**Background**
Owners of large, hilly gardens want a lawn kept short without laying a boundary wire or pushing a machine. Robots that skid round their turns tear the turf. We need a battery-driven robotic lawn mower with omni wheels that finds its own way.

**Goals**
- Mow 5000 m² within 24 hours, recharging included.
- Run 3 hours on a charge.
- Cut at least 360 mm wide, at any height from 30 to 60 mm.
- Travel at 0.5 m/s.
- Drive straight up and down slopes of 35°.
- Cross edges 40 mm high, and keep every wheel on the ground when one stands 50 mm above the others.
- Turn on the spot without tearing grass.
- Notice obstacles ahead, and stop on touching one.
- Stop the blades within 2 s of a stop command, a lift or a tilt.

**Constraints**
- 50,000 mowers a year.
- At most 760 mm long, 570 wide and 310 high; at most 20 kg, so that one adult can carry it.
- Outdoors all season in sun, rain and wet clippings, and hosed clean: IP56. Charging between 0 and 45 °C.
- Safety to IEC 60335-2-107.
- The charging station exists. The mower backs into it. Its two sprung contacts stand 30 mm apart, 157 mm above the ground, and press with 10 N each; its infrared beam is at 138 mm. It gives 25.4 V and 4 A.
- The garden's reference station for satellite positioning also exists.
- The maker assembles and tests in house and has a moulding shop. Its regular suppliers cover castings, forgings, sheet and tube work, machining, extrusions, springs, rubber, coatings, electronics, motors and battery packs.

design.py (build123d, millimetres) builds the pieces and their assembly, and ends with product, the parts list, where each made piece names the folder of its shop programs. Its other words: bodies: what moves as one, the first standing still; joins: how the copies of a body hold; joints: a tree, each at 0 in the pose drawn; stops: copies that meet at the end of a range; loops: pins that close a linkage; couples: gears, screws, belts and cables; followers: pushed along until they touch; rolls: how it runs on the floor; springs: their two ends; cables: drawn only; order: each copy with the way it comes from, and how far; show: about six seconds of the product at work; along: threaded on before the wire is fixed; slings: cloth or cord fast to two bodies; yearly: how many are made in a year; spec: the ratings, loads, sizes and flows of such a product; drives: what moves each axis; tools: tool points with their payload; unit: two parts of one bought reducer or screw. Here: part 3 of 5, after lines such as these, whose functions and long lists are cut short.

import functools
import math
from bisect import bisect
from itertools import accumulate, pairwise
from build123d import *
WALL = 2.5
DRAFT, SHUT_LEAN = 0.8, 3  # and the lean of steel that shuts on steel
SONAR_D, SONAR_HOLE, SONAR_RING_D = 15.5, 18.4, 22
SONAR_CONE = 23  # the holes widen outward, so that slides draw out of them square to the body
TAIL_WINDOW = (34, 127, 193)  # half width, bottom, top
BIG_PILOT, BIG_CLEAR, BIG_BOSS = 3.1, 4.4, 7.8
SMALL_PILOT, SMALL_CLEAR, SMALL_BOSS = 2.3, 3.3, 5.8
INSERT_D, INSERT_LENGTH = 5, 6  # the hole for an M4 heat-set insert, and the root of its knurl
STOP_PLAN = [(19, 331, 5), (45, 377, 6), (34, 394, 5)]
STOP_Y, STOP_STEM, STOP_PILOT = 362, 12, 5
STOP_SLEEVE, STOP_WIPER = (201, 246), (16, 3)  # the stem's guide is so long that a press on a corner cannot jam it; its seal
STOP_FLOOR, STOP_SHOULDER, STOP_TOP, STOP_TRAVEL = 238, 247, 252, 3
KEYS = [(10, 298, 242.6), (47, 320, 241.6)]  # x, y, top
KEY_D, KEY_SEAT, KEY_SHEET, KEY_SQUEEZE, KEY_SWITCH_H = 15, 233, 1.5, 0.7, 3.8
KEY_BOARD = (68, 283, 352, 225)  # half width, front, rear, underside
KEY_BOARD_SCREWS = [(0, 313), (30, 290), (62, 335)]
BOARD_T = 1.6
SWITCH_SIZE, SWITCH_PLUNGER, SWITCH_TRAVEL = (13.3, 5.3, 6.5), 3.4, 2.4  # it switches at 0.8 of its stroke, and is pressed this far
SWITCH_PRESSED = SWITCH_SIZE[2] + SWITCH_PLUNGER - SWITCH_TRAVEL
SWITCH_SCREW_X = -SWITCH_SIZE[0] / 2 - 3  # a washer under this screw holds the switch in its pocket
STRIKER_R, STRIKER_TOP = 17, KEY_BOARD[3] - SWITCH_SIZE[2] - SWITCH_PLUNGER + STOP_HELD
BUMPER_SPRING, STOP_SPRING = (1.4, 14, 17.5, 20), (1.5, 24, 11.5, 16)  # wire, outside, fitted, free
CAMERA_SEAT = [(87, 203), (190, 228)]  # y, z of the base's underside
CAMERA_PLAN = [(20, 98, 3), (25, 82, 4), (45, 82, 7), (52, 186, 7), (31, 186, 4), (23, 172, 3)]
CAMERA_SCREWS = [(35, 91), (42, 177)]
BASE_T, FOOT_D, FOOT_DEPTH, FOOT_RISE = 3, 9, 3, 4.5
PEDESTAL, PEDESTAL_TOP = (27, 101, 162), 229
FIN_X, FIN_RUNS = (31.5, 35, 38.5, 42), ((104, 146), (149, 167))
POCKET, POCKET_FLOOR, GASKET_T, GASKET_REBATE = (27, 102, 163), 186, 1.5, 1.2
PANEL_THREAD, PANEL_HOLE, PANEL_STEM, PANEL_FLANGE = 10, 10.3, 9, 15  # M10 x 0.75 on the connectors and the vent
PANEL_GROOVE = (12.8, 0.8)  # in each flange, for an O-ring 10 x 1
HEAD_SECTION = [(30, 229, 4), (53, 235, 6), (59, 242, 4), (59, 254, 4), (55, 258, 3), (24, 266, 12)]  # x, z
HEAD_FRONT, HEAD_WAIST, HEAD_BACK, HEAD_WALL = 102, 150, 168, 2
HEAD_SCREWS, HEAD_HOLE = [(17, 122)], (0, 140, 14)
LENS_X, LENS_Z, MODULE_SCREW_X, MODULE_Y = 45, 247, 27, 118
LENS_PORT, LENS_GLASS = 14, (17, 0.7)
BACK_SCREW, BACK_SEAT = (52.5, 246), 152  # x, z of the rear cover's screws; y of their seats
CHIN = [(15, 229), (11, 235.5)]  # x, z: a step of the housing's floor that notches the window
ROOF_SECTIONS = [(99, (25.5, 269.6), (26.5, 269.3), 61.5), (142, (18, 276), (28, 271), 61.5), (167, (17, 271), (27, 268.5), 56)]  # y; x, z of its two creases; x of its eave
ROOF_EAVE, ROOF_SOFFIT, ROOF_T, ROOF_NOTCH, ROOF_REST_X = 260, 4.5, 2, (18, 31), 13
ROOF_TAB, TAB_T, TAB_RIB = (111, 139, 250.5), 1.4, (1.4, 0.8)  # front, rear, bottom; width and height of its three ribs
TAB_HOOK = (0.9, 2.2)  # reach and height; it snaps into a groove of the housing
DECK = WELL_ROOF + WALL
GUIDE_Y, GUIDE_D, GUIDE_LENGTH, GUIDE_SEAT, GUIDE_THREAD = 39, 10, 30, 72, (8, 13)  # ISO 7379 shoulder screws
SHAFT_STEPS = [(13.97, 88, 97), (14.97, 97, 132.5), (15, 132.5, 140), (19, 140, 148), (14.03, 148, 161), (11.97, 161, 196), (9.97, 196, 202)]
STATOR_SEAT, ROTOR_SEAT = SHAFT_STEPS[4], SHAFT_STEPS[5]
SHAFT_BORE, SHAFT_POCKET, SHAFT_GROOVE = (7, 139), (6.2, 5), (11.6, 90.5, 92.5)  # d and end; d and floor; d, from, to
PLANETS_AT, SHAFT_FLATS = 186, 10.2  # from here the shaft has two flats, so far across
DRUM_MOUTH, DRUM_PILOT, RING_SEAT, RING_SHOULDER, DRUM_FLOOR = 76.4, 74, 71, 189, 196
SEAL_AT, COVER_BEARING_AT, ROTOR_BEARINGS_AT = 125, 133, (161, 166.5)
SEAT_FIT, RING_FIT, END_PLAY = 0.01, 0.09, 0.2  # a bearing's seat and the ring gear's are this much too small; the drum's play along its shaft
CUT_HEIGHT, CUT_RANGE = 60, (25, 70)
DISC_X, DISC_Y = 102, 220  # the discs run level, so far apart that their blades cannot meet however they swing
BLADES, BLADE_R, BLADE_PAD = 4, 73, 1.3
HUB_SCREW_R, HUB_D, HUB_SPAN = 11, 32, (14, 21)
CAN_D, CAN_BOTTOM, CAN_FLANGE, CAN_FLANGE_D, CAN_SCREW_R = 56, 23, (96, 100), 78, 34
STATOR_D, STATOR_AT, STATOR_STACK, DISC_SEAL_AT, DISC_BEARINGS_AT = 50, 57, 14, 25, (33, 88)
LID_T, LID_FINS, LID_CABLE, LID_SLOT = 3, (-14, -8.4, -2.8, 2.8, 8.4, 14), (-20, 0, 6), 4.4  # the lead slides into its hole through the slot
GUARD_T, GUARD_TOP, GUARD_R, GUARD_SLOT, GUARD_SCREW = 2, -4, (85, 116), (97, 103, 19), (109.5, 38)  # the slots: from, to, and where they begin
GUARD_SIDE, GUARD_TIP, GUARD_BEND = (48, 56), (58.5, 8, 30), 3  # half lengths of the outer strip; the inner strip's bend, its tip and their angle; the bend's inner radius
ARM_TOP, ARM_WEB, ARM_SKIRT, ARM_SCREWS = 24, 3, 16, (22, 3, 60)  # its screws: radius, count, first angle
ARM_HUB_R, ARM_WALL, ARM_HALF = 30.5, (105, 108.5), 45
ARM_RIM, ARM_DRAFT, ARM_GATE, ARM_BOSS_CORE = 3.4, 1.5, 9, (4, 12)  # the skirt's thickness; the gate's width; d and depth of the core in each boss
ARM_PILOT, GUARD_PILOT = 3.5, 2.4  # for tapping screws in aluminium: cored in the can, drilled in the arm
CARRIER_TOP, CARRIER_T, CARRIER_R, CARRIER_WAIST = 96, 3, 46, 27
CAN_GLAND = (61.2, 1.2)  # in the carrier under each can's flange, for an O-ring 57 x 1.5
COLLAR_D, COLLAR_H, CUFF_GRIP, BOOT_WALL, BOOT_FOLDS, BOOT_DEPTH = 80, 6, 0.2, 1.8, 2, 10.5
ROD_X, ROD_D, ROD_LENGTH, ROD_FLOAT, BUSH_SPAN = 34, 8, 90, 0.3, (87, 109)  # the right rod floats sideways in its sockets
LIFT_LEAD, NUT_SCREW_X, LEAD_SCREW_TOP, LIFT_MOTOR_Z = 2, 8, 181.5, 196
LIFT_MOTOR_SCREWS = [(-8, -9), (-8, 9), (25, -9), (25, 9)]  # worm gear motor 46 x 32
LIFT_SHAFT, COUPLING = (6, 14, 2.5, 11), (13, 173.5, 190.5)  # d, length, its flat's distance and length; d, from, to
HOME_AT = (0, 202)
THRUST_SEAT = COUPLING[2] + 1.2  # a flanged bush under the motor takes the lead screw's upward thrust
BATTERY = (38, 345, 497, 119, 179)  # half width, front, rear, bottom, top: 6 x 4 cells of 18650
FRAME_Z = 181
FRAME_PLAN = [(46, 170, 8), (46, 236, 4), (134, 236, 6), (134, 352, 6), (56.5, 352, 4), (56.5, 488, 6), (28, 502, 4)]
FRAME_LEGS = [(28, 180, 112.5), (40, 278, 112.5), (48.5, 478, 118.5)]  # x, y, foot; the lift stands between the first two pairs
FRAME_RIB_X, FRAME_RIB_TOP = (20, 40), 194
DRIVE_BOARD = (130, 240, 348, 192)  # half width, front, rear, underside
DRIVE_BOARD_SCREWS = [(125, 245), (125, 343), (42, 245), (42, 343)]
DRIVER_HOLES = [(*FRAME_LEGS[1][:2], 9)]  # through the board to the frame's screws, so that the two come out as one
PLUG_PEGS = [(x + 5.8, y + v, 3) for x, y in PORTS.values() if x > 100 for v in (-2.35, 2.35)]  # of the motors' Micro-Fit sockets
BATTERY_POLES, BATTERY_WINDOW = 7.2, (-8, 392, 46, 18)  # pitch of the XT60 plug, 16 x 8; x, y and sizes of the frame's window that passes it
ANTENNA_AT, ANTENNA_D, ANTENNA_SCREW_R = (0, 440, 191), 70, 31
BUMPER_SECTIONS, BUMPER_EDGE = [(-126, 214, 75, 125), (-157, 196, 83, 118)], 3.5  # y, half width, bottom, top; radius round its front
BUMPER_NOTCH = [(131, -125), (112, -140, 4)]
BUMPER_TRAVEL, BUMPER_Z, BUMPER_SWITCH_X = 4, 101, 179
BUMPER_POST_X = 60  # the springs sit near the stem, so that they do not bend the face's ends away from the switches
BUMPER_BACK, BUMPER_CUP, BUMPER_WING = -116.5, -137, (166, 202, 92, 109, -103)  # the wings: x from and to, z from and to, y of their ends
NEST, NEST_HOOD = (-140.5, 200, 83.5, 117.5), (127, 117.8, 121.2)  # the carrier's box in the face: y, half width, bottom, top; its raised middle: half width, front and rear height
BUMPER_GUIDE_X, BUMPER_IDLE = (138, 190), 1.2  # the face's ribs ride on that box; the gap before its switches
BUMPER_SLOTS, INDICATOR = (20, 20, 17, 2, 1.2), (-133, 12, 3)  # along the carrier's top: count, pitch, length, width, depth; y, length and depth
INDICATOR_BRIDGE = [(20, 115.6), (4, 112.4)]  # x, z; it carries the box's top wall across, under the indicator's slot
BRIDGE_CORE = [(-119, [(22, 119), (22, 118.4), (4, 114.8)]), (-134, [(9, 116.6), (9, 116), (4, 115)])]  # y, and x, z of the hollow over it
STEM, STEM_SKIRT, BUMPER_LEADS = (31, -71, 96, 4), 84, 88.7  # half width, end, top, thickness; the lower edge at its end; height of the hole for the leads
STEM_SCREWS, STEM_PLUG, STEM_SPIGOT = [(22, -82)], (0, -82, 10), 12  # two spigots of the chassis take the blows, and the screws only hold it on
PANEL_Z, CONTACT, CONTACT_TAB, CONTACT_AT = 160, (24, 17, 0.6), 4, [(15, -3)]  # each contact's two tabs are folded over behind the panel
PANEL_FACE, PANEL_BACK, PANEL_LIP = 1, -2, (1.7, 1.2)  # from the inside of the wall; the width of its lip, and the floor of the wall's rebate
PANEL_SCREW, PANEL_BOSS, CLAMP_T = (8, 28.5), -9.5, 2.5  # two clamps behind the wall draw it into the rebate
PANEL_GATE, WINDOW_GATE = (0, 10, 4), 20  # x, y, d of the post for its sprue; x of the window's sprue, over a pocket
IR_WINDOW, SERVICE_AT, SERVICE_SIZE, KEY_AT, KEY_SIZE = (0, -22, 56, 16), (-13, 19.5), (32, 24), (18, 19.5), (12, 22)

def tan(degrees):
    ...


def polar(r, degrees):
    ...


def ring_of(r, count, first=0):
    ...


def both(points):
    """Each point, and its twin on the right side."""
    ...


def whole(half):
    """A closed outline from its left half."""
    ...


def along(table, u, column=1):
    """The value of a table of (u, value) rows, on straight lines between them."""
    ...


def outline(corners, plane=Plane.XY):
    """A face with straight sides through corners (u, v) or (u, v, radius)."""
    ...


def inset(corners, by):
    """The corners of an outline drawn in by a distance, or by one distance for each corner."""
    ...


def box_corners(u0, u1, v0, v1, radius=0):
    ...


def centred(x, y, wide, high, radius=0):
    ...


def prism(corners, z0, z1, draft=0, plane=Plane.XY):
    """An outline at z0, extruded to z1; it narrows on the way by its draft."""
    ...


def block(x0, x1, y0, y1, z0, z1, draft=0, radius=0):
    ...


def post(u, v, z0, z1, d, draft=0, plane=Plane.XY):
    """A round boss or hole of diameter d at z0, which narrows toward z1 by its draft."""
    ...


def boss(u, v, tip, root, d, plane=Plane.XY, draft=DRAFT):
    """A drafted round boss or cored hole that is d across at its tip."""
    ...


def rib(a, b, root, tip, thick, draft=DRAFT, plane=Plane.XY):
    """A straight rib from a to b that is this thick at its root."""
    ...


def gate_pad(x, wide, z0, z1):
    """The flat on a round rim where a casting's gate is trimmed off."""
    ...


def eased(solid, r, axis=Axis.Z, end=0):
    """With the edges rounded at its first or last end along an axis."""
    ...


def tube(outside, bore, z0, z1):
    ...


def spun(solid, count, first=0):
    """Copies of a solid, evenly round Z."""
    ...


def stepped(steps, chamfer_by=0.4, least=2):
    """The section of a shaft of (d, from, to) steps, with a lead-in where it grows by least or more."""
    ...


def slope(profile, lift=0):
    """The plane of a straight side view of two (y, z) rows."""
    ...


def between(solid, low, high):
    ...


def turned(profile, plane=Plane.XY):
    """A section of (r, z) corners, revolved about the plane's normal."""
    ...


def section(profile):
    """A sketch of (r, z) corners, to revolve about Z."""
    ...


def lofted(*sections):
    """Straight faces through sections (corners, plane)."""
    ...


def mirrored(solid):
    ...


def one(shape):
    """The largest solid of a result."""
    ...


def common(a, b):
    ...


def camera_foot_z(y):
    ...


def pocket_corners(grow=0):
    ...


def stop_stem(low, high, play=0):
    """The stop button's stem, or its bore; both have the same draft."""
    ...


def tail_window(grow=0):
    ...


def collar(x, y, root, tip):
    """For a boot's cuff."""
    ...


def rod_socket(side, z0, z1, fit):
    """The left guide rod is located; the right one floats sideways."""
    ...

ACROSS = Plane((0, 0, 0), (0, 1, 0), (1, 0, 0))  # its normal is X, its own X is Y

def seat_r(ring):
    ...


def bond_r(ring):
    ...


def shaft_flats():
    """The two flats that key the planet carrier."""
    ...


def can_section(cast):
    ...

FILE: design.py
def can_body(cast):
    with BuildPart() as can:
        revolve(section(can_section(cast)), Axis.Z)
        r, count, first = ARM_SCREWS
        add(spun(prism([(15, -4.2), (r + 4.2, -4.2, 4.1), (r + 4.2, 4.2, 4.1), (15, 4.2)], ARM_TOP + 22, ARM_TOP, 1.5), count, first))  # for the guard's arm
        add([post(x, y, ARM_TOP, ARM_TOP + 12, ARM_PILOT, 1) for x, y in ring_of(*ARM_SCREWS)], mode=Mode.SUBTRACT)
        add([boss(x, y, CAN_FLANGE[0] - 1, CAN_FLANGE[1] + 1, BIG_CLEAR, draft=2) for x, y in ring_of(CAN_SCREW_R, 3)], mode=Mode.SUBTRACT)
    return can.part


def make_motor_can():
    return can_body(False)


def lid_section(cast):
    face, r, pilot, bearing = CAN_FLANGE[1], CAN_FLANGE_D / 2, STATOR_D / 2 + 0.47, DISC_BEARINGS_AT[1]
    top = [(r - 0.1, face + LID_T), (0, face + LID_T), (0, face - 0.5), (10.4, face - 0.5)]
    if cast:
        return [*top, (10.6, bearing + 8), (12.4, bearing + 8), (12.6, bearing), (16, bearing), (16.4, face - 0.5), (pilot - 2.4, face - 0.5), (pilot - 2.2, face - 3), (pilot + 0.4, face - 3), (pilot + 0.5, face - 0.4), (r, face - 0.4)]
    return [*top, (10.6, bearing + 8.6), (bond_r(26), bearing + 8.6), (bond_r(26), bearing), (16, bearing), (16.4, face - 0.5), (pilot - 2.4, face - 0.5), (pilot - 2.2, face - 3), (pilot - 0.4, face - 3), (pilot, face - 2.6), (pilot, face), (r, face)]


def lid_slot():
    return block(-CAN_FLANGE_D / 2 - 2, LID_CABLE[0], -LID_SLOT / 2, LID_SLOT / 2, CAN_FLANGE[1] + LID_T, CAN_FLANGE[1] - 4, -2)


def lid_body(cast):
    top = CAN_FLANGE[1] + LID_T
    with BuildPart() as lid:
        revolve(section(lid_section(cast)), Axis.Z)
        add([rib((-13, y), (22, y), top - 1, top + 6, 2.2, 2) for y in LID_FINS] + [gate_pad(CAN_FLANGE_D / 2, 8, CAN_FLANGE[1] - 0.4 * cast, top - 0.8).rotate(Axis.Z, -90)])
        add([boss(x, y, top + 1, CAN_FLANGE[1] - 1, BIG_CLEAR, draft=2) for x, y in ring_of(CAN_SCREW_R, 3)], mode=Mode.SUBTRACT)
        add([boss(*LID_CABLE[:2], top + 1, CAN_FLANGE[1] - 1, LID_CABLE[2], draft=2), lid_slot()], mode=Mode.SUBTRACT)
    return lid.part


def make_motor_lid():
    return lid_body(False)


def guard_screws():
    return [(GUARD_SCREW[0], way * GUARD_SCREW[1]) for way in (1, -1)]


def guard_holes():
    """x, y, diameter: for its screws, and for the pins of the paint shop's hanger."""
    return [hole for x, y in guard_screws() for hole in ((x, y, SMALL_CLEAR), (x, 0.7 * y, 2.5))]


def guard_corners(tip):
    """The guard's outline, with its inner strip this long each way."""
    (inner, outer), (near, far, start), (side, end) = GUARD_R, GUARD_SLOT, GUARD_SIDE
    half = [(outer, side, 3), (outer - 6, end, 3), (far, end, 2), (far, start, 2.9), (near, start, 2.9), (near, tip, 0), (inner, tip, 0)]
    return [*half, *[(x, -y, r) for x, y, r in half[::-1]]]


def make_disc_guard():
    (bend, tip, angle), t = GUARD_TIP, GUARD_T
    (dy, dz), (ny, nz) = polar(tip, angle), polar(t, angle - 90)
    side = [(bend, GUARD_TOP, GUARD_BEND), (bend + dy, GUARD_TOP + dz), (bend + dy + ny, GUARD_TOP + dz + nz), (bend + t * tan(angle / 2), GUARD_TOP - t, GUARD_BEND + t)]
    with BuildPart() as guard:
        extrude(outline([*side, *[(-c[0], *c[1:]) for c in side[::-1]]], Plane.YZ.offset(GUARD_R[0])), GUARD_R[1] - GUARD_R[0])
        extrude(outline(guard_corners(bend + 2 * tip)), 10, both=True, mode=Mode.INTERSECT)
        add([post(x, y, 0, GUARD_TOP - 2 * t, d) for x, y, d in guard_holes()], mode=Mode.SUBTRACT)
    return guard.part


def arm_cores():
    """They hollow the bosses of the guard's screws from above."""
    d, depth = ARM_BOSS_CORE
    return [post(x, y, ARM_TOP, ARM_TOP - depth, d, 2.5) for x, y in guard_screws()]


def guard_arm_casting():
    """Its end is a wall that closes the side between the guard and the rail."""
    r, (inner, outer), under_web = ARM_HUB_R, ARM_WALL, ARM_TOP - ARM_WEB
    plan = [(-r, -r, r - 0.5), (r / 2, -r), (outer, -ARM_HALF, 3), (outer, ARM_HALF, 3), (r / 2, r), (-r, r, r - 0.5)]
    hollow = inset([(x + 2 * (x == outer), y, max([*r, 4.5])) for x, y, *r in plan], ARM_RIM)  # it ends inside the wall
    with BuildPart() as arm:
        add(prism(plan, ARM_TOP, ARM_SKIRT, ARM_DRAFT))
        add(eased(prism(hollow, ARM_SKIRT - 1, under_web, 2 * ARM_DRAFT), 1, end=-1), mode=Mode.SUBTRACT)
        add(common(prism(plan, ARM_TOP, GUARD_TOP, ARM_DRAFT), block(inner, outer + 5, -60, 60, ARM_TOP, GUARD_TOP, ARM_DRAFT)))
        fillet(arm.edges().sort_by_distance((inner, 0, under_web))[0], 0.8)
        add([gate_pad(-r, ARM_GATE, under_web, ARM_TOP), *[boss(x, y, GUARD_TOP, ARM_TOP, SMALL_BOSS, draft=ARM_DRAFT) for x, y in guard_screws()]])
        add([
            prism([(45, -18, 5), (inner - 10, -30, 5), (inner - 10, 30, 5), (45, 18, 5)], under_web - 1, ARM_TOP + 1, 2),  # clippings fall through
            *[boss(x, y, ARM_TOP, under_web - 0.5, d, draft=2) for x, y, d in [(0, 0, HUB_D + 1.6), *[(*s, BIG_CLEAR) for s in ring_of(*ARM_SCREWS)]]],
            *arm_cores(),
        ], mode=Mode.SUBTRACT)
    return arm.part


def make_guard_arm():
    with BuildPart() as arm:
        add(guard_arm_casting())
        add([post(x, y, GUARD_TOP, ARM_TOP, GUARD_PILOT) for x, y in guard_screws()], mode=Mode.SUBTRACT)  # through, so that the cores drain
    return arm.part


def can_screws():
    return both([(DISC_X + u, v) for u, v in ring_of(CAN_SCREW_R, 3)])


def carrier_body(cast):
    top, low, neck = CARRIER_TOP, CARRIER_TOP - CARRIER_T, DISC_X - CARRIER_R - 8
    quarter = [(neck, CARRIER_WAIST, 10), (neck + 22, CARRIER_R, 20), (DISC_X + CARRIER_R, CARRIER_R, CARRIER_R - 1)]
    plan = whole([*[(x, -y, r) for x, y, r in quarter], *quarter[::-1]])
    with BuildPart() as carrier:
        extrude(outline(plan, Plane.XY.offset(low)), CARRIER_T + 9, taper=DRAFT)
        add(eased(prism(inset(plan, 2.8), top, top + 10, -DRAFT), 1.4), mode=Mode.SUBTRACT)
        add([rib((-neck + 4, y), (neck - 4, y), top - 1, top + 9, 2.2) for y in (-11, 11)])
        add([collar(x, 0, low, low - COLLAR_H) for x in (DISC_X, -DISC_X)])
        add([boss(x, y, top - 12, top - 2, BIG_BOSS) for x, y in can_screws()] + [boss(x, 0, low - 5, low + 1, SMALL_BOSS) for x in (NUT_SCREW_X, -NUT_SCREW_X)])
        add([boss(x, 0, tip, low + 1, ROD_D + 7) for x in (ROD_X, -ROD_X) for tip in BUSH_SPAN])
        add(boss(HOME_AT[0], HOME_AT[1] - DISC_Y, FRAME_Z - SWITCH_PRESSED - CUT_RANGE[1], top - 1, 4))  # works the home switch
        add([
            *[post(x, 0, low - 1, top + 1, CAN_D + 1.2) for x in (DISC_X, -DISC_X)],
            *[post(x, 0, top - CAN_GLAND[1], top + 1, CAN_GLAND[0]) for x in (DISC_X, -DISC_X)],
            *[post(x, y, top + 1, top - 10, BIG_PILOT) for x, y in can_screws()],
            *[post(x, 0, top + 1, low - 6, SMALL_PILOT) for x in (NUT_SCREW_X, -NUT_SCREW_X)],
            *[post(x, 0, z, sum(BUSH_SPAN) / 2, ROD_D + 2 - 0.4 * cast, cast) for x in (ROD_X, -ROD_X) for z in BUSH_SPAN],  # cored, then reamed
            post(0, 0, low - 1, top + 1, 10.4),
        ], mode=Mode.SUBTRACT)
    return carrier.part


def make_deck_carrier():
    return carrier_body(False)


def make_deck_boot():
    """Between the chassis' collar and the carrier's, at the height as drawn. Its cuffs are stretched over the collars."""
    length, r = CUT_HEIGHT + CARRIER_TOP - CARRIER_T - DECK, COLLAR_D / 2
    start, end = COLLAR_H, length - COLLAR_H
    inside = [(r, 0), *[(r + k % 2 * BOOT_DEPTH, start + (end - start) * k / (2 * BOOT_FOLDS)) for k in range(2 * BOOT_FOLDS + 1)], (r, length)]
    with BuildPart() as boot:
        revolve(section([*[(u - CUFF_GRIP, z) for u, z in inside], *[(u + BOOT_WALL, z) for u, z in inside[::-1]]]), Axis.Z)
    return boot.part


def switch_pocket(plane):
    """A wall round a microswitch that stands on the plane, with a gap for its leads and a boss for its screw."""
    long, wide, high = SWITCH_SIZE
    wall = prism(box_corners(-long / 2 - 1.8, long / 2 + 1.8, -wide / 2 - 1.8, wide / 2 + 1.8, 1), -0.5, 4.5, 1, plane)
    room = prism(centred(0, 0, long + 0.2, wide + 0.2), -1, high, plane=plane)
    holes = room, prism(box_corners(0, long, -1.6, 1.6), -1, high, plane=plane), post(SWITCH_SCREW_X, 0, 0, high, SMALL_PILOT, plane=plane)
    return one(one(wall.fuse(boss(SWITCH_SCREW_X, 0, high, -0.5, SMALL_BOSS - 0.4, plane))).cut(*holes))


def home_plane():
    return Plane((*HOME_AT, FRAME_Z), (-1, 0, 0), (0, 0, -1))

def frame_hollows():
    """What the upper half of its mould forms below the frame's top."""
    return [boss(x, y, foot + WALL, FRAME_RIB_TOP + 1, 7.8, draft=0.6) for x, y, foot in both(FRAME_LEGS)]


def antenna_screws():
    return [(x, ANTENNA_AT[1] + y) for x, y in ring_of(ANTENNA_SCREW_R, 3, 90)]


def frame_sockets():
    """For the guide rods and for the chassis' bosses, each with a funnel that leads it in."""
    rods = [s for side in (1, -1) for s in (rod_socket(side, FRAME_Z - 1, DECK + ROD_LENGTH + 0.5, 0.15), post(side * ROD_X, DISC_Y, FRAME_Z, FRAME_Z + 2, ROD_D + 3.6, 45))]
    return rods + [boss(x, y, foot, foot - 2, BIG_BOSS + 0.3, draft=17) for x, y, foot in both(FRAME_LEGS)]


def motor_stand(depth):
    (x0, _), _, _, (x1, y) = LIFT_MOTOR_SCREWS
    return block(x0 - 7 + depth, x1 + 6 - depth, DISC_Y - y - 6 + depth, DISC_Y + y + 6 - depth, FRAME_Z + 1 - depth, LIFT_MOTOR_Z - depth, 1, 4 - depth)


def make_centre_frame():
    top, (half, front, rear, _, _) = FRAME_Z + WALL, BATTERY
    plan = whole(FRAME_PLAN)
    motor = [(x, DISC_Y + y) for x, y in LIFT_MOTOR_SCREWS]
    stands = [(x, y, DRIVE_BOARD[3]) for x, y in both(DRIVE_BOARD_SCREWS)] + [(x, y, ANTENNA_AT[2]) for x, y in antenna_screws()]
    with BuildPart() as frame:
        extrude(outline(plan, Plane.XY.offset(FRAME_Z)), WALL + 4, taper=DRAFT)
        add(eased(prism(inset(plan, 2.2), top, top + 5, -DRAFT), 1.2), mode=Mode.SUBTRACT)
        (_, nose, _), (_, shoulder, _), (wing, _, _) = FRAME_PLAN[:3]
        add([rib((x, nose + 1), (x, shoulder), top - 1, FRAME_RIB_TOP, 2.2) for x, in both([(x,) for x in FRAME_RIB_X])])  # these carry the lift's thrust to the legs
        add([rib((x, shoulder - 1), (x, front + 30), top - 1, top + 4, 2) for x, in both([(x,) for x in FRAME_RIB_X])])
        add([rib((1 - wing, y), (wing - 1, y), top - 1, top + 4, 2) for y in (FRAME_LEGS[1][1] + 9, front - 25)])
        add([boss(x, y, foot - 2, FRAME_Z + 1, 12, draft=0.6) for x, y, foot in both(FRAME_LEGS)])
        add([rib((x, front + 10), (x, rear - 34), FRAME_Z + 1, FRAME_Z - 12, 2.6, 3) for x in (half + 1.6, -half - 1.6)])  # these four hold the battery
        add([rib((-22, y), (22, y), FRAME_Z + 1, FRAME_Z - 12, 2.6, 3) for y in (front - 1.6, rear + 1.6)])
        underside = frame.faces().filter_by(Plane.XY).filter_by_position(Axis.Z, FRAME_Z - 0.1, FRAME_Z + 0.1).sort_by(SortBy.AREA)[-1]
        fillet([edge for root in underside.inner_wires() if root.length > 80 for edge in root.edges()], 0.8)
        add([boss(x, y, z, top - 1, SMALL_BOSS) for x, y, z in stands])
        add([boss(x, DISC_Y, DECK + ROD_LENGTH + 2.5, top - 1, ROD_D + 5) for x in (ROD_X, -ROD_X)])
        add(motor_stand(0))
        add(switch_pocket(home_plane()))
        add([
            *frame_hollows(), *frame_sockets(),
            *[post(x, y, foot - 1, foot + 3, BIG_CLEAR) for x, y, foot in both(FRAME_LEGS)],
            *[post(x, y, z + 1, FRAME_Z + 1.5, SMALL_PILOT) for x, y, z in stands],
            one(motor_stand(WALL).cut(boss(0, DISC_Y, THRUST_SEAT, LIFT_MOTOR_Z, 13))), post(0, DISC_Y, LIFT_MOTOR_Z - 1, LIFT_MOTOR_Z + 1, 10.4),
            *[post(x, y, THRUST_SEAT - 1, LIFT_MOTOR_Z + 1, d) for x, y, d in [(0, DISC_Y, LIFT_SHAFT[0] + 1.9), *[(x, y, 3.4) for x, y in motor]]],
            prism(centred(*BATTERY_WINDOW, 3), FRAME_Z - 1, top + 1),
        ], mode=Mode.SUBTRACT)
    return frame.part


def lead_screw_flat():
    return block(-5, 5, 3, 5, COUPLING[1] - 1, LEAD_SCREW_TOP + 1)


def coupling_sockets():
    """D-shaped, for the lead screw below and the motor's shaft above; each with 0.1 of play."""
    (d, _, flat, _), (_, low, high) = LIFT_SHAFT, COUPLING
    lower = post(0, 0, low - 0.5, LEAD_SCREW_TOP, 8.1).cut(lead_screw_flat().translate((0, 0.05, 0)))
    return one(lower), one(boss(0, 0, LEAD_SCREW_TOP, high + 0.5, d + 0.1, draft=0.6).cut(block(-5, 5, flat + 0.04, 5, LEAD_SCREW_TOP - 1, high + 1, 0.6)))


def make_lift_coupling():
    d, low, high = COUPLING
    with BuildPart() as coupling:
        revolve(section([(0, low), (d / 2 - 0.15, low), (d / 2, LEAD_SCREW_TOP), (d / 2 - 1, high), (0, high)]), Axis.Z)
        add([*coupling_sockets(), post(0, 0, high, high - 1.5, LIFT_SHAFT[0] + 1.8, 45), post(0, 0, low, low + 1.5, 9.4, 45)], mode=Mode.SUBTRACT)
    return coupling.part


def board(half, front, rear, screws, holes=()):
    with BuildPart() as bare:
        with BuildSketch():
            with Locations((0, (front + rear) / 2)):
                RectangleRounded(2 * half, rear - front, 3)
            with Locations(*both(screws)):
                Circle(3.2 / 2, mode=Mode.SUBTRACT)
            for x, y, d in both(holes):
                with Locations((x, y)):
                    Circle(d / 2, mode=Mode.SUBTRACT)
        extrude(amount=BOARD_T)
    return bare.part


def make_drive_board():
    return board(*DRIVE_BOARD[:3], DRIVE_BOARD_SCREWS, DRIVER_HOLES + PLUG_PEGS)


def make_key_board():
    return board(*KEY_BOARD[:3], KEY_BOARD_SCREWS)


# ================================================================ controls
def stop_body(depth):
    plan = inset(whole(STOP_PLAN), depth)
    foot = STOP_FLOOR + STOP_TRAVEL - bool(depth)
    levels = [(plan, foot), (inset(plan, 0.4), STOP_SHOULDER - depth / 2), (inset(plan, 7 - depth / 2), STOP_TOP - depth)]
    return lofted(*[([(x, y, r if k < 2 else 2) for x, y, r in corners], Plane.XY.offset(z)) for k, (corners, z) in enumerate(levels)])


def make_stop_button():
    inside, foot, centre = STOP_TOP - WALL, STOP_SLEEVE[0], Vector(0, STOP_Y)
    corners = [Vector(x, y) for x, y, _ in both(STOP_PLAN)]
    starts = [centre + (corner - centre).normalized() * (STOP_SPRING[1] / 2 + 0.8) for corner in corners]
    ribs = [rib((a.X, a.Y), (b.X, b.Y), STOP_TOP, STOP_FLOOR + STOP_TRAVEL + 2, 1.7) for a, b in zip(starts, corners)]
    with BuildPart() as button:
        add(stop_body(0))
        add(one(stop_body(WALL).cut(*ribs)), mode=Mode.SUBTRACT)
        add(stop_stem(foot, inside + 1))
        add(post(0, STOP_Y, foot, inside - 0.5, STOP_PILOT, 0.5), mode=Mode.SUBTRACT)
    return button.part


def make_stop_striker():
    """A cup under the stem. Its floor stops the button at the sleeve's foot, and its brim holds the switch shut."""
    foot, r, hole = STOP_SLEEVE[0], STOP_STEM / 2 + 2.6, STOP_PILOT / 2 + 0.9
    with BuildPart() as striker:
        revolve(section([(hole, foot - WALL), (r + 2, foot - WALL, 3), (r + 2.4, STRIKER_TOP - WALL, 1.2), (STRIKER_R, STRIKER_TOP - WALL), (STRIKER_R, STRIKER_TOP), (r + 0.3, STRIKER_TOP, 2), (r, foot, 0.8), (hole, foot)]), Axis.Z)
    return striker.part


def key_hollows():
    floor, tip = KEY_BOARD[3], KEY_BOARD[3] + BOARD_T + KEY_SWITCH_H + 0.5
    return [turned([(2, tip), (2.2, top - 1.5), (KEY_D / 2 - 2, top - 1.5), (KEY_D / 2 - 1.6, KEY_SEAT - KEY_SHEET), (KEY_D / 2 + 0.6, KEY_SEAT - KEY_SHEET), (KEY_D / 2 + 0.7, floor), (0, floor), (0, tip)], Plane((x, y, 0))) for x, y, top in both(KEYS)]


def make_keypad():
    """A silicone mat. Each key's top flexes onto its switch; its collar is squeezed between board and shell, and its bead seals the hole."""
    floor, bead = KEY_BOARD[3] + BOARD_T - KEY_SQUEEZE, KEY_D / 2 + 1.4
    (x0, y0, _), (x1, y1, _) = KEYS
    with BuildPart() as pad:
        add([rib((side * x0, y0), (side * x1, y1), KEY_SEAT - KEY_SHEET, KEY_SEAT, 8, 0) for side in (1, -1)])
        add([post(x, y, floor, KEY_SEAT, KEY_D + 5.6) for x, y, _ in both(KEYS)])
        add([turned([(bead - 0.8, 0), (bead + 0.8, 0), (bead + 0.4, KEY_SQUEEZE), (bead - 0.4, KEY_SQUEEZE)], Plane((x, y, KEY_SEAT))) for x, y, _ in both(KEYS)])
        add([turned([(0, KEY_SEAT - 1), (KEY_D / 2, KEY_SEAT - 1), (KEY_D / 2 - 0.1, top, 1), (0, top)], Plane((x, y, 0))) for x, y, top in both(KEYS)])
        add(key_hollows(), mode=Mode.SUBTRACT)
    return pad.part


def make_sonar_ring():
    """Its groove takes the shell's wall, and the sonar squeezes it into the hole."""
    r, hole = SONAR_D / 2 - 0.3, SONAR_HOLE / 2
    with BuildPart() as ring:
        revolve(section([(r, 1.4), (SONAR_RING_D / 2, 1.4, 0.8), (SONAR_RING_D / 2, 0), (hole + WALL * tan(SONAR_CONE), 0), (hole, -WALL), (hole + 0.6, -WALL), (hole - 0.4, -WALL - 2), (r, -WALL - 2)]), Axis.Z)
    return ring.part


# ================================================================ camera
ALONG = Plane((0, 0, 0), (1, 0, 0), (0, -1, 0))  # its normal points forward; its own X and Y are X and Z


def across(y):
    return ALONG.offset(-y)


def pedestal(depth):
    half, front, rear = PEDESTAL
    return block(-half - 1.5 + depth, half + 1.5 - depth, front - 1.5 + depth, rear - depth, 200, PEDESTAL_TOP - depth, 4, 6 - depth)


def make_camera_base():
    low, high = slope(CAMERA_SEAT), slope(CAMERA_SEAT, BASE_T)
    fins = [between(rib((x, y0), (x, y1), 200, 240, 2.6, 1.2), slope(CAMERA_SEAT, 1), slope(CAMERA_SEAT, BASE_T + 6 - 1.2 * k)) for k, x in enumerate(FIN_X) for y0, y1 in FIN_RUNS]
    feet = [(x, y, camera_foot_z(y), along(CAMERA_SEAT, y) + FOOT_RISE) for x, y in both(CAMERA_SCREWS)]
    with BuildPart() as base:
        add(between(prism(whole(CAMERA_PLAN), 198, 235, 1), low, high))
        add(one(pedestal(0).split(slope(CAMERA_SEAT, 1), Keep.TOP)))
        add([f for fin in fins for f in mirrored(fin)])
        add([boss(x, y, tip, (z0 + z1) / 2, FOOT_D, draft=2) for x, y, z0, z1 in feet for tip in (z0, z1)])
        add(pedestal(2.5), mode=Mode.SUBTRACT)
        add([boss(x, y, z0 - 1, z1 + 1, 4.4, draft=1.5) for x, y, z0, z1 in feet], mode=Mode.SUBTRACT)
        add([boss(x, y, PEDESTAL_TOP + 1, PEDESTAL_TOP - 4, d, draft=2) for x, y, d in [*both([(*s, SMALL_CLEAR) for s in HEAD_SCREWS]), HEAD_HOLE]], mode=Mode.SUBTRACT)
    return base.part


def gasket_corners(grow):
    seat = slope(CAMERA_SEAT, -GASKET_REBATE)
    return [(x, (y - seat.origin.Y) / seat.y_dir.Y, r) for x, y, r in pocket_corners(grow)]


def make_camera_gasket():
    """Flat; its origin is that of the camera's seat."""
    with BuildPart() as gasket:
        extrude(outline(gasket_corners(3.6)), GASKET_T)
        extrude(outline(gasket_corners(0.5)), GASKET_T, mode=Mode.SUBTRACT)
    return gasket.part


def head_corners(y, depth=0):
    return inset(whole(HEAD_SECTION), depth + (y - HEAD_FRONT) * tan(0.6))


def head_body(depth):
    """The housing as a solid, or the room this deep inside it."""
    return lofted(*[(head_corners(y, depth), across(y + way * bool(depth))) for y, way in ((HEAD_FRONT, -1), (HEAD_WAIST, 1))])


def back_body(depth):
    """The rear cover as a solid, or the room this deep inside it."""
    waist_corners = head_corners(HEAD_WAIST, depth)
    back = [(x * 0.88, 246 + (z - 246) * 0.68, r * 0.7) for x, z, r in waist_corners]
    return lofted((waist_corners, across(HEAD_WAIST - depth / 4)), (back, across(HEAD_BACK - depth)))


def tab_section(play=0):
    """The hook at the foot of the roof's left tab, with its lead-in; or its groove."""
    x, low, (reach, high) = HEAD_SECTION[3][0] + 0.1, ROOF_TAB[2], TAB_HOOK
    return [(x + 0.5, low - play), (x - (reach + 2 * play if play else 0), low - play), (x - reach - 2 * play, low + high - 0.6), (x - reach - 2 * play, low + high + play), (x + 0.5, low + high + play)]


def chin_corners(grow=0):
    return inset(whole(CHIN), -grow)


def chin_hollow():
    """The step is cored from below."""
    (_, floor), (half, top) = CHIN
    return block(-half, half, HEAD_FRONT + 3, HEAD_WAIST - HEAD_WALL, floor - 1, top - HEAD_WALL + 0.3, 12, 2)


def floor_holes():
    floor = HEAD_SECTION[0][1]
    return [post(x, y, floor - 1, floor + 8, d) for x, y, d in [*both([(*s, SMALL_PILOT) for s in HEAD_SCREWS]), HEAD_HOLE]]


def make_camera_housing():
    floor, side, (front, rear, _) = HEAD_SECTION[0][1], HEAD_SECTION[3][0], ROOF_TAB
    step = lofted(*[(chin_corners((y - HEAD_FRONT) * tan(0.6)), across(y)) for y in (HEAD_FRONT - 2, HEAD_WAIST + 2)])
    with BuildPart() as housing:
        add(head_body(0))
        inner = [rib((x, floor), (x, floor + 9), -HEAD_WAIST - 1, -y + 4, 6, 0.5, ALONG) for x, y in both(HEAD_SCREWS)]
        inner += mirrored(rib((BACK_SCREW[0] - 2.5, BACK_SCREW[1]), (side, BACK_SCREW[1]), -HEAD_WAIST - 1, -HEAD_WAIST + 7.5, 5, 0.5, ALONG))
        add(one(head_body(HEAD_WALL).cut(step, *inner)), mode=Mode.SUBTRACT)
        add(one(prism(head_corners(HEAD_FRONT, 1.1), -HEAD_FRONT + 1, -HEAD_FRONT - 2, plane=ALONG).cut(step)), mode=Mode.SUBTRACT)  # the window's seat
        add(mirrored(prism(tab_section(0.1), -front + 0.2, -rear - 0.2, plane=ALONG)), mode=Mode.SUBTRACT)
        add([chin_hollow(), *floor_holes()], mode=Mode.SUBTRACT)
        add([post(x, z, -HEAD_WAIST, -HEAD_WAIST + 5.5, 1.7, plane=ALONG) for x, z in both([BACK_SCREW])], mode=Mode.SUBTRACT)
    return housing.part


def make_camera_back():
    """Its two long bosses carry the stereo module; its screws lie in scallops of its sides."""
    screws, floor = both([BACK_SCREW]), head_corners(HEAD_WAIST)[0][1]
    with BuildPart() as back:
        add(back_body(0))
        add(one(back_body(HEAD_WALL).cut(*[boss(x, z, -HEAD_WAIST + 1, -HEAD_BACK, 8.6, ALONG) for x, z in screws])), mode=Mode.SUBTRACT)
        add([boss(x, LENS_Z, -MODULE_Y, -HEAD_BACK + 1, SMALL_BOSS - 0.4, ALONG, 0.5) for x in (MODULE_SCREW_X, -MODULE_SCREW_X)])
        add([rib((-22, z), (22, z), -HEAD_BACK + 1, -HEAD_BACK - 2, 1.6, 2, ALONG) for z in range(238, 258, 4)])  # cooling ribs
        add(prism(centred(0, floor + 0.75, 5, 1.5), -HEAD_WAIST, -HEAD_WAIST - 2, 1, ALONG))  # the flat where its gate is trimmed off
        add([post(x, LENS_Z, -MODULE_Y, -MODULE_Y - 9, SMALL_PILOT, plane=ALONG) for x in (MODULE_SCREW_X, -MODULE_SCREW_X)], mode=Mode.SUBTRACT)
        add([s for x, z in screws for s in (boss(x, z, -BACK_SEAT, -HEAD_BACK - 1, 5, ALONG, 1), post(x, z, -HEAD_WAIST + 1, -BACK_SEAT - 1, 2.5, plane=ALONG))], mode=Mode.SUBTRACT)
    return back.part


def make_camera_window():
    """The black fascia, with a port for each lens and a seat for its glass."""
    with BuildPart() as window:
        extrude(outline(head_corners(HEAD_FRONT, 1.2), across(HEAD_FRONT + 2)), 2)
        extrude(outline(chin_corners(0.1), across(HEAD_FRONT + 2)), 2, mode=Mode.SUBTRACT)
        with Locations(across(HEAD_FRONT)):
            with Locations((LENS_X, LENS_Z), (-LENS_X, LENS_Z)):
                CounterBoreHole(LENS_PORT / 2, LENS_GLASS[0] / 2 + 0.1, LENS_GLASS[1])
    return window.part


def roof_corners(_, inner, outer, eave):
    """A section of the roof: its underside from right to left, then its top."""
    top = [(x * side, z) for side in (-1, 1) for x, z in [inner, outer, (eave - 0.1, ROOF_EAVE + ROOF_T)][::side]]
    soffit = [(eave - ROOF_SOFFIT, ROOF_EAVE), (eave, ROOF_EAVE)]
    return [*[(-x, z) for x, z in soffit[::-1]], *[(x, z - ROOF_T) for x, z in top[1:-1]], *soffit, *top[::-1]]


def tab_panes():
    """Between the ribs of the left tab."""
    (front, rear, low), (wide, high), x = ROOF_TAB, TAB_RIB, HEAD_SECTION[3][0] + 0.1 + TAB_T
    middle = (front + rear) / 2
    return [prism(box_corners(y0, y1, low + 1, ROOF_EAVE - 0.4), x, x + high + 1, plane=ACROSS) for y0, y1 in ((front + wide, middle - wide / 2), (middle + wide / 2, rear - wide))]


def make_camera_roof():
    (front, rear, low), x, (peak, *_) = ROOF_TAB, HEAD_SECTION[3][0] + 0.1, ROOF_SECTIONS[1]
    top, under_top = HEAD_SECTION[-1][1], slope([(y, inner[1] - ROOF_T / 2) for y, inner, *_ in ROOF_SECTIONS[:2]])
    rest = rib((ROOF_REST_X, front), (ROOF_REST_X, rear), 280, top - 2, 1.8).split(under_top, Keep.BOTTOM)
    with BuildPart() as roof_piece:
        add(lofted(*[(roof_corners(*row), across(row[0])) for row in ROOF_SECTIONS]))
        add(prism(whole([(ROOF_NOTCH[0], peak), (ROOF_NOTCH[1], HEAD_BACK)]), 255, 280, -1), mode=Mode.SUBTRACT)
        add(mirrored(one(rest.cut(head_body(0)))))  # these stand on the housing
        add(mirrored(one(block(x, x + TAB_T + TAB_RIB[1], front, rear, ROOF_EAVE + 1, low).cut(*tab_panes()).fuse(prism(tab_section(), -front, -rear, plane=ALONG)))))
    return roof_piece.part


# ================================================================ bumper
def bumper_corners(row, depth=0, radius=6):
    _, half, low, high = row
    return box_corners(-half + depth, half - depth, low + depth, high - depth, radius - depth)


def bumper_body(depth):
    """The face as a solid, or the room this deep inside it."""
    rear, front = BUMPER_SECTIONS
    rows = [(y, *[along(BUMPER_SECTIONS[::-1], y, k) for k in (1, 2, 3)]) for y in (rear[0] + bool(depth), front[0] + depth)]
    return eased(lofted(*[(bumper_corners(row, depth * 1.08), across(row[0])) for row in rows]), BUMPER_EDGE - 0.9 * depth, Axis.Y)


def bumper_notch():
    return prism(whole(BUMPER_NOTCH), NEST[3] - 2, NEST[3] + 12)


def nest():
    """The carrier's box, which is open to the front, with its raised middle."""
    (nose, _, _, high), (half, *heights), plate = NEST, NEST_HOOD, bumper_plate()[0]
    box = prism(inset(bumper_corners(NEST), (nose - plate) * tan(0.6)), -plate, -nose, 0.6, ALONG)
    middle = lofted(*[(box_corners(-x, x, high - 1, top), across(y)) for y, x, top in zip((nose, plate), (half - 16, half), heights)])
    return one(box.fuse(middle).cut(eased(prism(bumper_corners(NEST, WALL - 0.3), -nose + 1, -plate, 0.6, ALONG), 1.2, Axis.Y, -1)))


def nest_core():
    """It hollows the raised middle and the indicator's bridge from behind."""
    (half, _, top), floor, (plate, back) = NEST_HOOD, NEST[3] - 0.2, bumper_plate()
    hollow = lofted((box_corners(6 - half, half - 6, floor, top - 1.7), across(back + 0.5)), (box_corners(10 - half, half - 10, floor + 0.2, floor + 1.2), across(plate - 5.5)))
    return one(hollow.fuse(lofted(*[(whole(side), across(y)) for y, side in BRIDGE_CORE])))


def bumper_guides():
    """Ribs inside the face, above and below the carrier's box."""
    (mouth, *_), (front, *_) = BUMPER_SECTIONS
    lane = prism(inset(box_corners(-230, 230, *NEST[2:]), -0.5), -mouth - 1, -front, 0.5, ALONG)
    ribs = [common(rib((x, 60), (x, 140), -front, -mouth, 1.7, 0.5, ALONG), bumper_body(1)).cut(lane) for x in BUMPER_GUIDE_X]
    return [s for pair in ribs for half in pair.solids() for s in mirrored(half)]


def bumper_plate():
    """Front and rear face of the carrier's plate."""
    front = BUMPER_SECTIONS[0][0] + BUMPER_TRAVEL
    return front, front + WALL


def make_bumper_face():
    (mouth, _, low, _), inside = BUMPER_SECTIONS[0], BUMPER_SECTIONS[1][0] + WALL
    pin_tip = bumper_plate()[0] - SWITCH_SIZE[2] - SWITCH_PLUNGER - BUMPER_IDLE
    with BuildPart() as face:
        add([bumper_body(0), block(-8, 8, mouth - 2, mouth, low, low + 1)])  # the flat where its gate is trimmed off
        add([bumper_body(WALL), bumper_notch()], mode=Mode.SUBTRACT)
        add(bumper_guides())
        add([boss(x, BUMPER_Z, -BUMPER_CUP - WALL, -inside + 1, BIG_BOSS, ALONG, 0.5) for x in (BUMPER_POST_X, -BUMPER_POST_X)])
        add([boss(x, BUMPER_Z, -pin_tip, -inside + 1, 3.6, ALONG) for x in (BUMPER_SWITCH_X, -BUMPER_SWITCH_X)])
        add([post(x, BUMPER_Z, -BUMPER_CUP - WALL, -inside - 1, BIG_PILOT, plane=ALONG) for x in (BUMPER_POST_X, -BUMPER_POST_X)], mode=Mode.SUBTRACT)
    return face.part


def bumper_cups():
    """The room behind each of the face's two retaining screws."""
    return [boss(x, BUMPER_Z, -BUMPER_CUP - WALL, -bumper_plate()[1] - 1, 13, ALONG) for x in (BUMPER_POST_X, -BUMPER_POST_X)]


def bumper_switch_plane(side):
    return Plane((side * BUMPER_SWITCH_X, bumper_plate()[0], BUMPER_Z), (-side, 0, 0), (0, -1, 0))


def stem_holes():
    """Sockets for the chassis' spigots, with the screws' holes, and the hole for the plug."""
    top, floor = STEM[2], STEM[2] - STEM[3]
    sockets = [s for x, y in both(STEM_SCREWS) for s in (boss(x, y, floor, top + 1, STEM_SPIGOT + 0.2, draft=1), post(x, y, top, floor - WALL - 1, BIG_CLEAR))]
    return [*sockets, post(*STEM_PLUG[:2], floor - 1, top + 1, PANEL_FLANGE + 0.6)]


def stem_hollow():
    """The stem is a tray, open below."""
    half, end, top, thick = STEM
    room = block(3 - half, half - 3, bumper_plate()[1], end - 2.6, BUMPER_SECTIONS[0][2] - 5, top - thick, 1, 2)
    return one(room.cut(*[boss(x, y, top - thick - WALL, top, STEM_SPIGOT + 4.4) for x, y in both(STEM_SCREWS)]))


def bumper_slots():
    count, pitch, long, wide, deep = BUMPER_SLOTS
    y, top = (bumper_plate()[0] + BUMPER_BACK) / 2, BUMPER_SECTIONS[0][3] + 0.5
    return [prism(centred(pitch * (k - (count - 1) / 2), y, long, wide), top - deep, top + 1) for k in range(count)]


def indicator_plane():
    """On the carrier's raised middle."""
    rise = slope(list(zip((NEST[0], bumper_plate()[0]), NEST_HOOD[1:])))
    return rise.shift_origin(rise.intersect(Axis((0, INDICATOR[0], 0), (0, 0, 1))))


def make_bumper_carrier():
    """Its stem fills a pocket in the nose and sits on two spigots there."""
    (front, back), rear = bumper_plate(), BUMPER_SECTIONS[0]
    frame = bumper_corners(rear, -0.5)
    half, end, top, _ = STEM
    wing = box_corners(*BUMPER_WING[:4], 4)
    with BuildPart() as carrier:
        add(prism(frame, -front, -BUMPER_BACK, 1, ALONG))
        add(eased(prism(inset(frame, 2.7), -back, -BUMPER_BACK - 1, -1, ALONG), 1.2, Axis.Y), mode=Mode.SUBTRACT)
        add(nest())
        add(prism(whole(INDICATOR_BRIDGE), -front - 1, -NEST[0], 0.6, ALONG))
        add([rib((x, rear[2] + 1), (x, NEST[3] - 1), -back + 1, -BUMPER_BACK, 2, plane=ALONG) for x in (-125, -75, -half - 8, half + 8, 75, 125)])
        add(mirrored(one(prism(wing, -back + 1, -BUMPER_WING[4], 1, ALONG).cut(eased(prism(inset(wing, 2.6), -back, -BUMPER_WING[4] - 1, -1, ALONG), 1, Axis.Y)))))
        rows = [(y, (y - back + 1) * tan(0.7), along([(back - 1, rear[2]), (end, STEM_SKIRT)], y), rise) for y, rise in ((back - 1, 0.12), (BUMPER_BACK, 0), (end, 0))]
        add(lofted(*[(box_corners(fall - half, half - fall, low, top + rise), across(y)) for y, fall, low, rise in rows]))
        add(stem_hollow(), mode=Mode.SUBTRACT)
        add([boss(x, BUMPER_Z, -BUMPER_CUP, -front - 1, 17.4, ALONG) for x in (BUMPER_POST_X, -BUMPER_POST_X)])
        add([switch_pocket(bumper_switch_plane(side)) for side in (1, -1)])
        add([
            *bumper_cups(), *stem_holes(), *bumper_slots(), nest_core(),
            *[post(x, BUMPER_Z, -BUMPER_CUP + 1, -BUMPER_CUP - 4, BIG_BOSS + 0.7, plane=ALONG) for x in (BUMPER_POST_X, -BUMPER_POST_X)],
            post(0, BUMPER_LEADS, -front + 1, -back - 1, 6, plane=ALONG),
            prism(box_corners(-1.5, 1.5, -12, INDICATOR[1] / 2), -INDICATOR[2], 2, plane=indicator_plane()),
        ], mode=Mode.SUBTRACT)
    return carrier.part


# ================================================================ tail panel, from the inside of the tail's wall
def service_screws():
    (x, y), (wide, high) = SERVICE_AT, SERVICE_SIZE
    return [(x + way * (wide / 2 - 4), y - way * (high / 2 - 4)) for way in (1, -1)]


def make_tail_panel():
    wide, high, thick = CONTACT
    service = (-SERVICE_AT[0], SERVICE_AT[1])
    (lip, floor), screws = PANEL_LIP, [(x, way * y) for x, y in both([PANEL_SCREW]) for way in (1, -1)]
    with BuildPart() as panel:
        add([prism(tail_window(lip), floor, WALL, 1), prism(tail_window(-0.3), floor, PANEL_BACK, 1)])
        add(prism(tail_window(-1.4), PANEL_FACE, WALL, -30), mode=Mode.SUBTRACT)
        add([boss(x, y, PANEL_BOSS, PANEL_BACK + 1, d) for x, y, d in [*[(*screw, SMALL_BOSS) for screw in screws], PANEL_GATE]])
        add([boss(-x, y, -7, -1, 5) for x, y in service_screws()])
        add(rib((0, CONTACT_AT[0][1] - high / 2), (0, CONTACT_AT[0][1] + high / 2), 0, PANEL_FACE + 1.2, 3, 10))  # between the contacts
        key = centred(-KEY_AT[0], KEY_AT[1], KEY_SIZE[0] + 0.8, KEY_SIZE[1] + 0.8, 2.4)
        add(one(prism(inset(key, -1.4), 0, PANEL_FACE + 1.2, 3).cut(prism(key, 0, PANEL_FACE + 2))))  # a rim round the key
        add(prism(centred(*IR_WINDOW, 3), PANEL_FACE + 1, PANEL_FACE - 1.5), mode=Mode.SUBTRACT)
        add([
            post(*IR_WINDOW[:2], -3, 2, 10), post(-KEY_AT[0], KEY_AT[1], -3, 2, 9), post(WINDOW_GATE, IR_WINDOW[1], -1.1, 0, 5),
            *[post(x, y, PANEL_BOSS, PANEL_BACK + 0.2, SMALL_PILOT + 0.1, 0.6) for x, y in screws],
            prism(centred(*service, 14, 9, 2), PANEL_FACE - 1, 2),
            *[post(-x, y, 2, -6, 1.7) for x, y in service_screws()],
            *[prism(centred(x + way * (wide / 2 - 1.5 * thick), y, 3 * thick + 0.1, high + 0.2), -3, 2) for x, y in both(CONTACT_AT) for way in (1, -1)],
        ], mode=Mode.SUBTRACT)
    return panel.part


def make_tail_window():
    with BuildPart() as window:
        extrude(outline(inset(centred(0, 0, *IR_WINDOW[2:], 3), 0.05)), 1.7)
    return window.part


def make_service_cover():
    with BuildPart() as cover:
        extrude(outline(centred(0, 0, *SERVICE_SIZE, 4)), 1.5)
        extrude(outline(centred(0, 0, 18, 13, 4), Plane.XY.offset(1.5)), 0.6, taper=30)
        add([post(SERVICE_AT[0] - x, y - SERVICE_AT[1], -1, 2, 2.5) for x, y in service_screws()], mode=Mode.SUBTRACT)
    return cover.part


def make_tail_clamp():
    """It seats on two bosses of the panel, and its foot bears on the wall."""
    (x, y), edge, back = PANEL_SCREW, TAIL_WINDOW[2] - PANEL_Z + 0.3, PANEL_BOSS - CLAMP_T
    side = [(y - 3.4, back), (edge + CLAMP_T + 0.2, back, CLAMP_T - 0.1), (edge + CLAMP_T, 0), (edge + 0.2, 0), (edge, PANEL_BOSS, 1.2), (y - 3.4, PANEL_BOSS)]
    with BuildPart() as clamp:
        extrude(outline(side, Plane.YZ), 2 * x, both=True)
        add(block(0.1 - 2 * x, 2 * x - 0.1, 0, 2 * y, back, 1, 1), mode=Mode.INTERSECT)
        add([post(u, v, back, PANEL_BOSS, SMALL_CLEAR) for u, v in both([PANEL_SCREW])], mode=Mode.SUBTRACT)
    return clamp.part


def contact_leg():
    """How far a leg reaches under the plate before it is folded."""
    t = CONTACT[2]
    return PANEL_FACE - PANEL_BACK - 2 * t + math.pi / 2 * 2.5 * t + CONTACT_TAB


def contact_body(folded):
    """A plate with two legs that go through the panel."""
    (wide, high, t), deep = CONTACT, PANEL_FACE - PANEL_BACK
    half, tip = wide / 2, wide / 2 - 3 * t - CONTACT_TAB
    leg = [(half - t, -deep, 2 * t), (tip, -deep), (tip, -deep - t), (half, -deep - t, 3 * t)] if folded else [(half - t, -contact_leg()), (half, -contact_leg())]
    holes = mirrored(post(tip + 2, 0, -deep - 1, -deep + 1, 2)) if folded else post(0, 2 - contact_leg(), -half - 1, half + 1, 2, plane=Plane.YZ)
    with BuildPart() as contact:
        extrude(outline(whole([(half - t, 0, 2 * t), *leg, (half, t, 3 * t)]), Plane.XZ), high / 2, both=True)
        add(holes, mode=Mode.SUBTRACT)
    return contact.part


def make_charging_contact():
    return contact_body(True)


# ================================================================ bought parts
def screw(d, length, head, socket, tip=0.12):
    """A head of this (r, z) section on a plain shank, with a hexagon socket or a cross recess."""
    top = head[-1][1]
    point = [(0, -length), (d / 2 - tip * d, -length), (d / 2, -length + (0.8 if tip > 0.2 else tip) * d), (d / 2, 0)]
    with BuildPart() as part:
        revolve(section([*point, *head, (0, top)]), Axis.Z)
        with BuildSketch(Plane.XY.offset(top)):
            if socket:
                RegularPolygon(socket / 2, 6, major_radius=False)
            else:
                Rectangle(d, d / 4)
                Rectangle(d / 4, d)
        extrude(amount=-top * 0.55, mode=Mode.SUBTRACT)
    return part.part


def make_tapping_screw(d, length):
    return screw(d, length, [(0.95 * d, 0), (0.95 * d, 0.48 * d), (0.63 * d, 0.83 * d)], 0, 0.4)


def make_button_screw(d, length):
    r, key = {4: (3.8, 2.5), 6: (5.25, 4)}[d]
    return screw(d, length, [(r, 0), (r, 0.08 * d), (0.9 * r, 0.22 * d), (0.45 * r, 0.55 * d)], key)


def make_cap_screw(d, length):
    r, key = {3: (2.75, 2.5), 4: (3.5, 3)}[d]
    return screw(d, length, [(r, 0), (r, 0.9 * d), (0.9 * r, d)], key)


def make_blade_screw():
    """M4, with a shoulder on which the blade hangs loosely."""
    seat = BLADE_PAD + 0.4
    return screw(4, INSERT_LENGTH, [(2.4, 0), (2.4, seat), (5, seat), (5, seat + 0.8), (3, seat + 2.6)], 0)


def make_guide_screw():
    """ISO 7379; the end of its shoulder lies on z = 0."""
    (d, length), r, head = GUIDE_THREAD, GUIDE_D / 2, GUIDE_LENGTH
    with BuildPart() as part:
        revolve(section([(0, -length), (d / 2 - 0.7, -length), (d / 2, 0.7 - length), (d / 2, -2.8), (3.1, -2.8), (3.1, 0), (r - 0.3, 0), (r, 0.3), (r, head), (8, head), (8, head + 6.4), (7.4, head + 7), (0, head + 7)]), Axis.Z)
        with BuildSketch(Plane.XY.offset(head + 7)):
            RegularPolygon(2.5, 6, major_radius=False)
        extrude(amount=-4.2, mode=Mode.SUBTRACT)
    return part.part


def make_wiper():
    (outside, high), r = STOP_WIPER, STOP_STEM / 2
    return make_round([(r + 0.8, 0), (outside / 2, 0), (outside / 2, high), (r - 0.2, high), (r - 0.2, high - 0.6), (r + 0.8, high - 1.6)])


def make_thin_nut(d, flats, high):
    with BuildPart() as nut:
        with BuildSketch():
            RegularPolygon(flats / 2, 6, major_radius=False)
            Circle(d / 2, mode=Mode.SUBTRACT)
        extrude(amount=high)
        revolve(section([(0, 0), (flats / 2, 0), (0.58 * flats, 1), (0.58 * flats, high - 1), (flats / 2, high), (0, high)]), Axis.Z, mode=Mode.INTERSECT)
    return nut.part


def make_ring(outside, bore, z0, z1):
    """Washers, inserts, bearing rings and springs."""
    with BuildPart() as part:
        revolve(section(box_corners(bore / 2, outside / 2, z0, z1)), Axis.Z)
    return part.part


def make_bearing_rings(bore, outside, width):
    race = bore + 0.32 * (outside - bore)
    return make_ring(race, bore, 0, width), make_round([(race / 2 + 0.05, 0.3), (outside / 2 - 1.6, 0.3), (outside / 2 - 1.6, 0), (outside / 2, 0), (outside / 2, width), (outside / 2 - 1.6, width), (outside / 2 - 1.6, width - 0.3), (race / 2 + 0.05, width - 0.3)])


def make_round(profile):
    with BuildPart() as part:
        revolve(section(profile), Axis.Z)
    return part.part


def make_dowel(d, length):
    return make_round(stepped([(d, 0, length)], d / 10))

def make_flanged_bush(bore, length, flange):
    """Its flange lies on z = 0."""
    r = bore / 2 + 0.02
    return make_round([(r, 1), (flange / 2, 1), (flange / 2, 0), (bore / 2 + 1, 0), (bore / 2 + 1, 1 - length), (r, 1 - length)])


def make_o_ring(bore, cord):
    with BuildPart() as part:
        Torus((bore + cord) / 2, cord / 2)
    return part.part


def make_shaft_seal(bore, outside):
    r, rim = bore / 2, outside / 2
    return make_round([(r, 0), (rim, 0), (rim, 7), (rim - 1.2, 7), (rim - 1.2, 1.5), (r + 2, 1.5), (r + 2, 5.5), (r, 5.5)])


def make_panel_part(*steps):
    """A vent or connector: these steps lie outside the wall, and the flange has a groove for its O-ring."""
    with BuildPart() as part:
        revolve(section(stepped([*steps, (PANEL_THREAD, 0, PANEL_STEM)], 0.3)), Axis.Z)
        add(tube(PANEL_GROOVE[0], PANEL_THREAD, -PANEL_GROOVE[1], 0), mode=Mode.SUBTRACT)
    return part.part


def make_wheel_plug():
    """Both halves as plugged together, with the cable's way through them; the motor's half is potted in the shaft's bore."""
    start, r = SHAFT_STEPS[0][1], SHAFT_BORE[0] / 2 - 0.05
    return make_round([(2, start - 18), (4, start - 18), (5.25, start - 15), (5.25, start), (r, start), (r, start + 8), (2, start + 8)])


def make_hub_stator():
    z = STATOR_SEAT[1]
    with BuildPart() as stator:
        revolve(section([(7, z), (11, z), (11, z + 5), (16, z + 5), (16, z + 4), (19, z + 4), (19, z + 19), (16, z + 19), (16, z + 9), (11, z + 9), (11, z + 12), (7, z + 12)]), Axis.Z)
        add(spun(block(18, 26.5, -4, 4, z + 1, z + 22, radius=1.5), 12))  # coils
        add(spun(common(block(25, 30, -6, 6, z + 4, z + 19), post(0, 0, z, z + 20, 58)), 12))  # pole shoes
    return stator.part


def make_hub_rotor():
    z = ROTOR_BEARINGS_AT[0]
    return make_round([(seat_r(21), z), (13, z), (13, z + 10), (32, z + 10), (32, z + 6), (29.5, z + 6), (29.5, z - 9), (34, z - 9), (34, z + 13), (seat_r(21), z + 13)])


def make_sun_gear():
    z = ROTOR_BEARINGS_AT[1] + 5
    return make_round([(6.3, z + 0.4), (9, z + 0.4), (9, z), (10.52, z), (10.52, z + 2.5), (8.4, z + 2.5), (8.4, z + 9.5), (6.3, z + 9.5)])


def make_planet_carrier():
    """With its three stepped planets."""
    d, z = round(ROTOR_SEAT[0]), PLANETS_AT
    with BuildPart() as carrier:
        add([post(0, 0, z, z + 9.5, 18), post(0, 0, z + 4, z + 8, 48)])
        add([s for x, y in ring_of(20.5, 3, 90) for s in (post(x, y, z - 11, z - 5, 24), post(x, y, z - 5, z + 4, 10.4))])
        add(one(post(0, 0, z, z + 10, d).cut(*shaft_flats())), mode=Mode.SUBTRACT)
    return carrier.part


def make_ring_gear():
    """With the cover that keeps the grease from the motor."""
    r, z = (RING_SEAT + RING_FIT) / 2, RING_SHOULDER
    return make_round([(25.8, z), (r, z), (r, z - 7.5), (34, z - 7.5), (34, z - 14.7), (9, z - 14.7), (9, z - 14.2), (33.5, z - 14.2), (33.5, z - 7.5), (25.8, z - 7.5)])


def make_disc_stator():
    z, r = STATOR_AT, STATOR_D / 2
    with BuildPart() as stator:
        add(tube(STATOR_D, 35, z, z + STATOR_STACK))
        add(spun(block(18, r - 2.4, -3.6, 3.6, z - 4, z + STATOR_STACK + 4, radius=1.5), 12))
    return stator.part
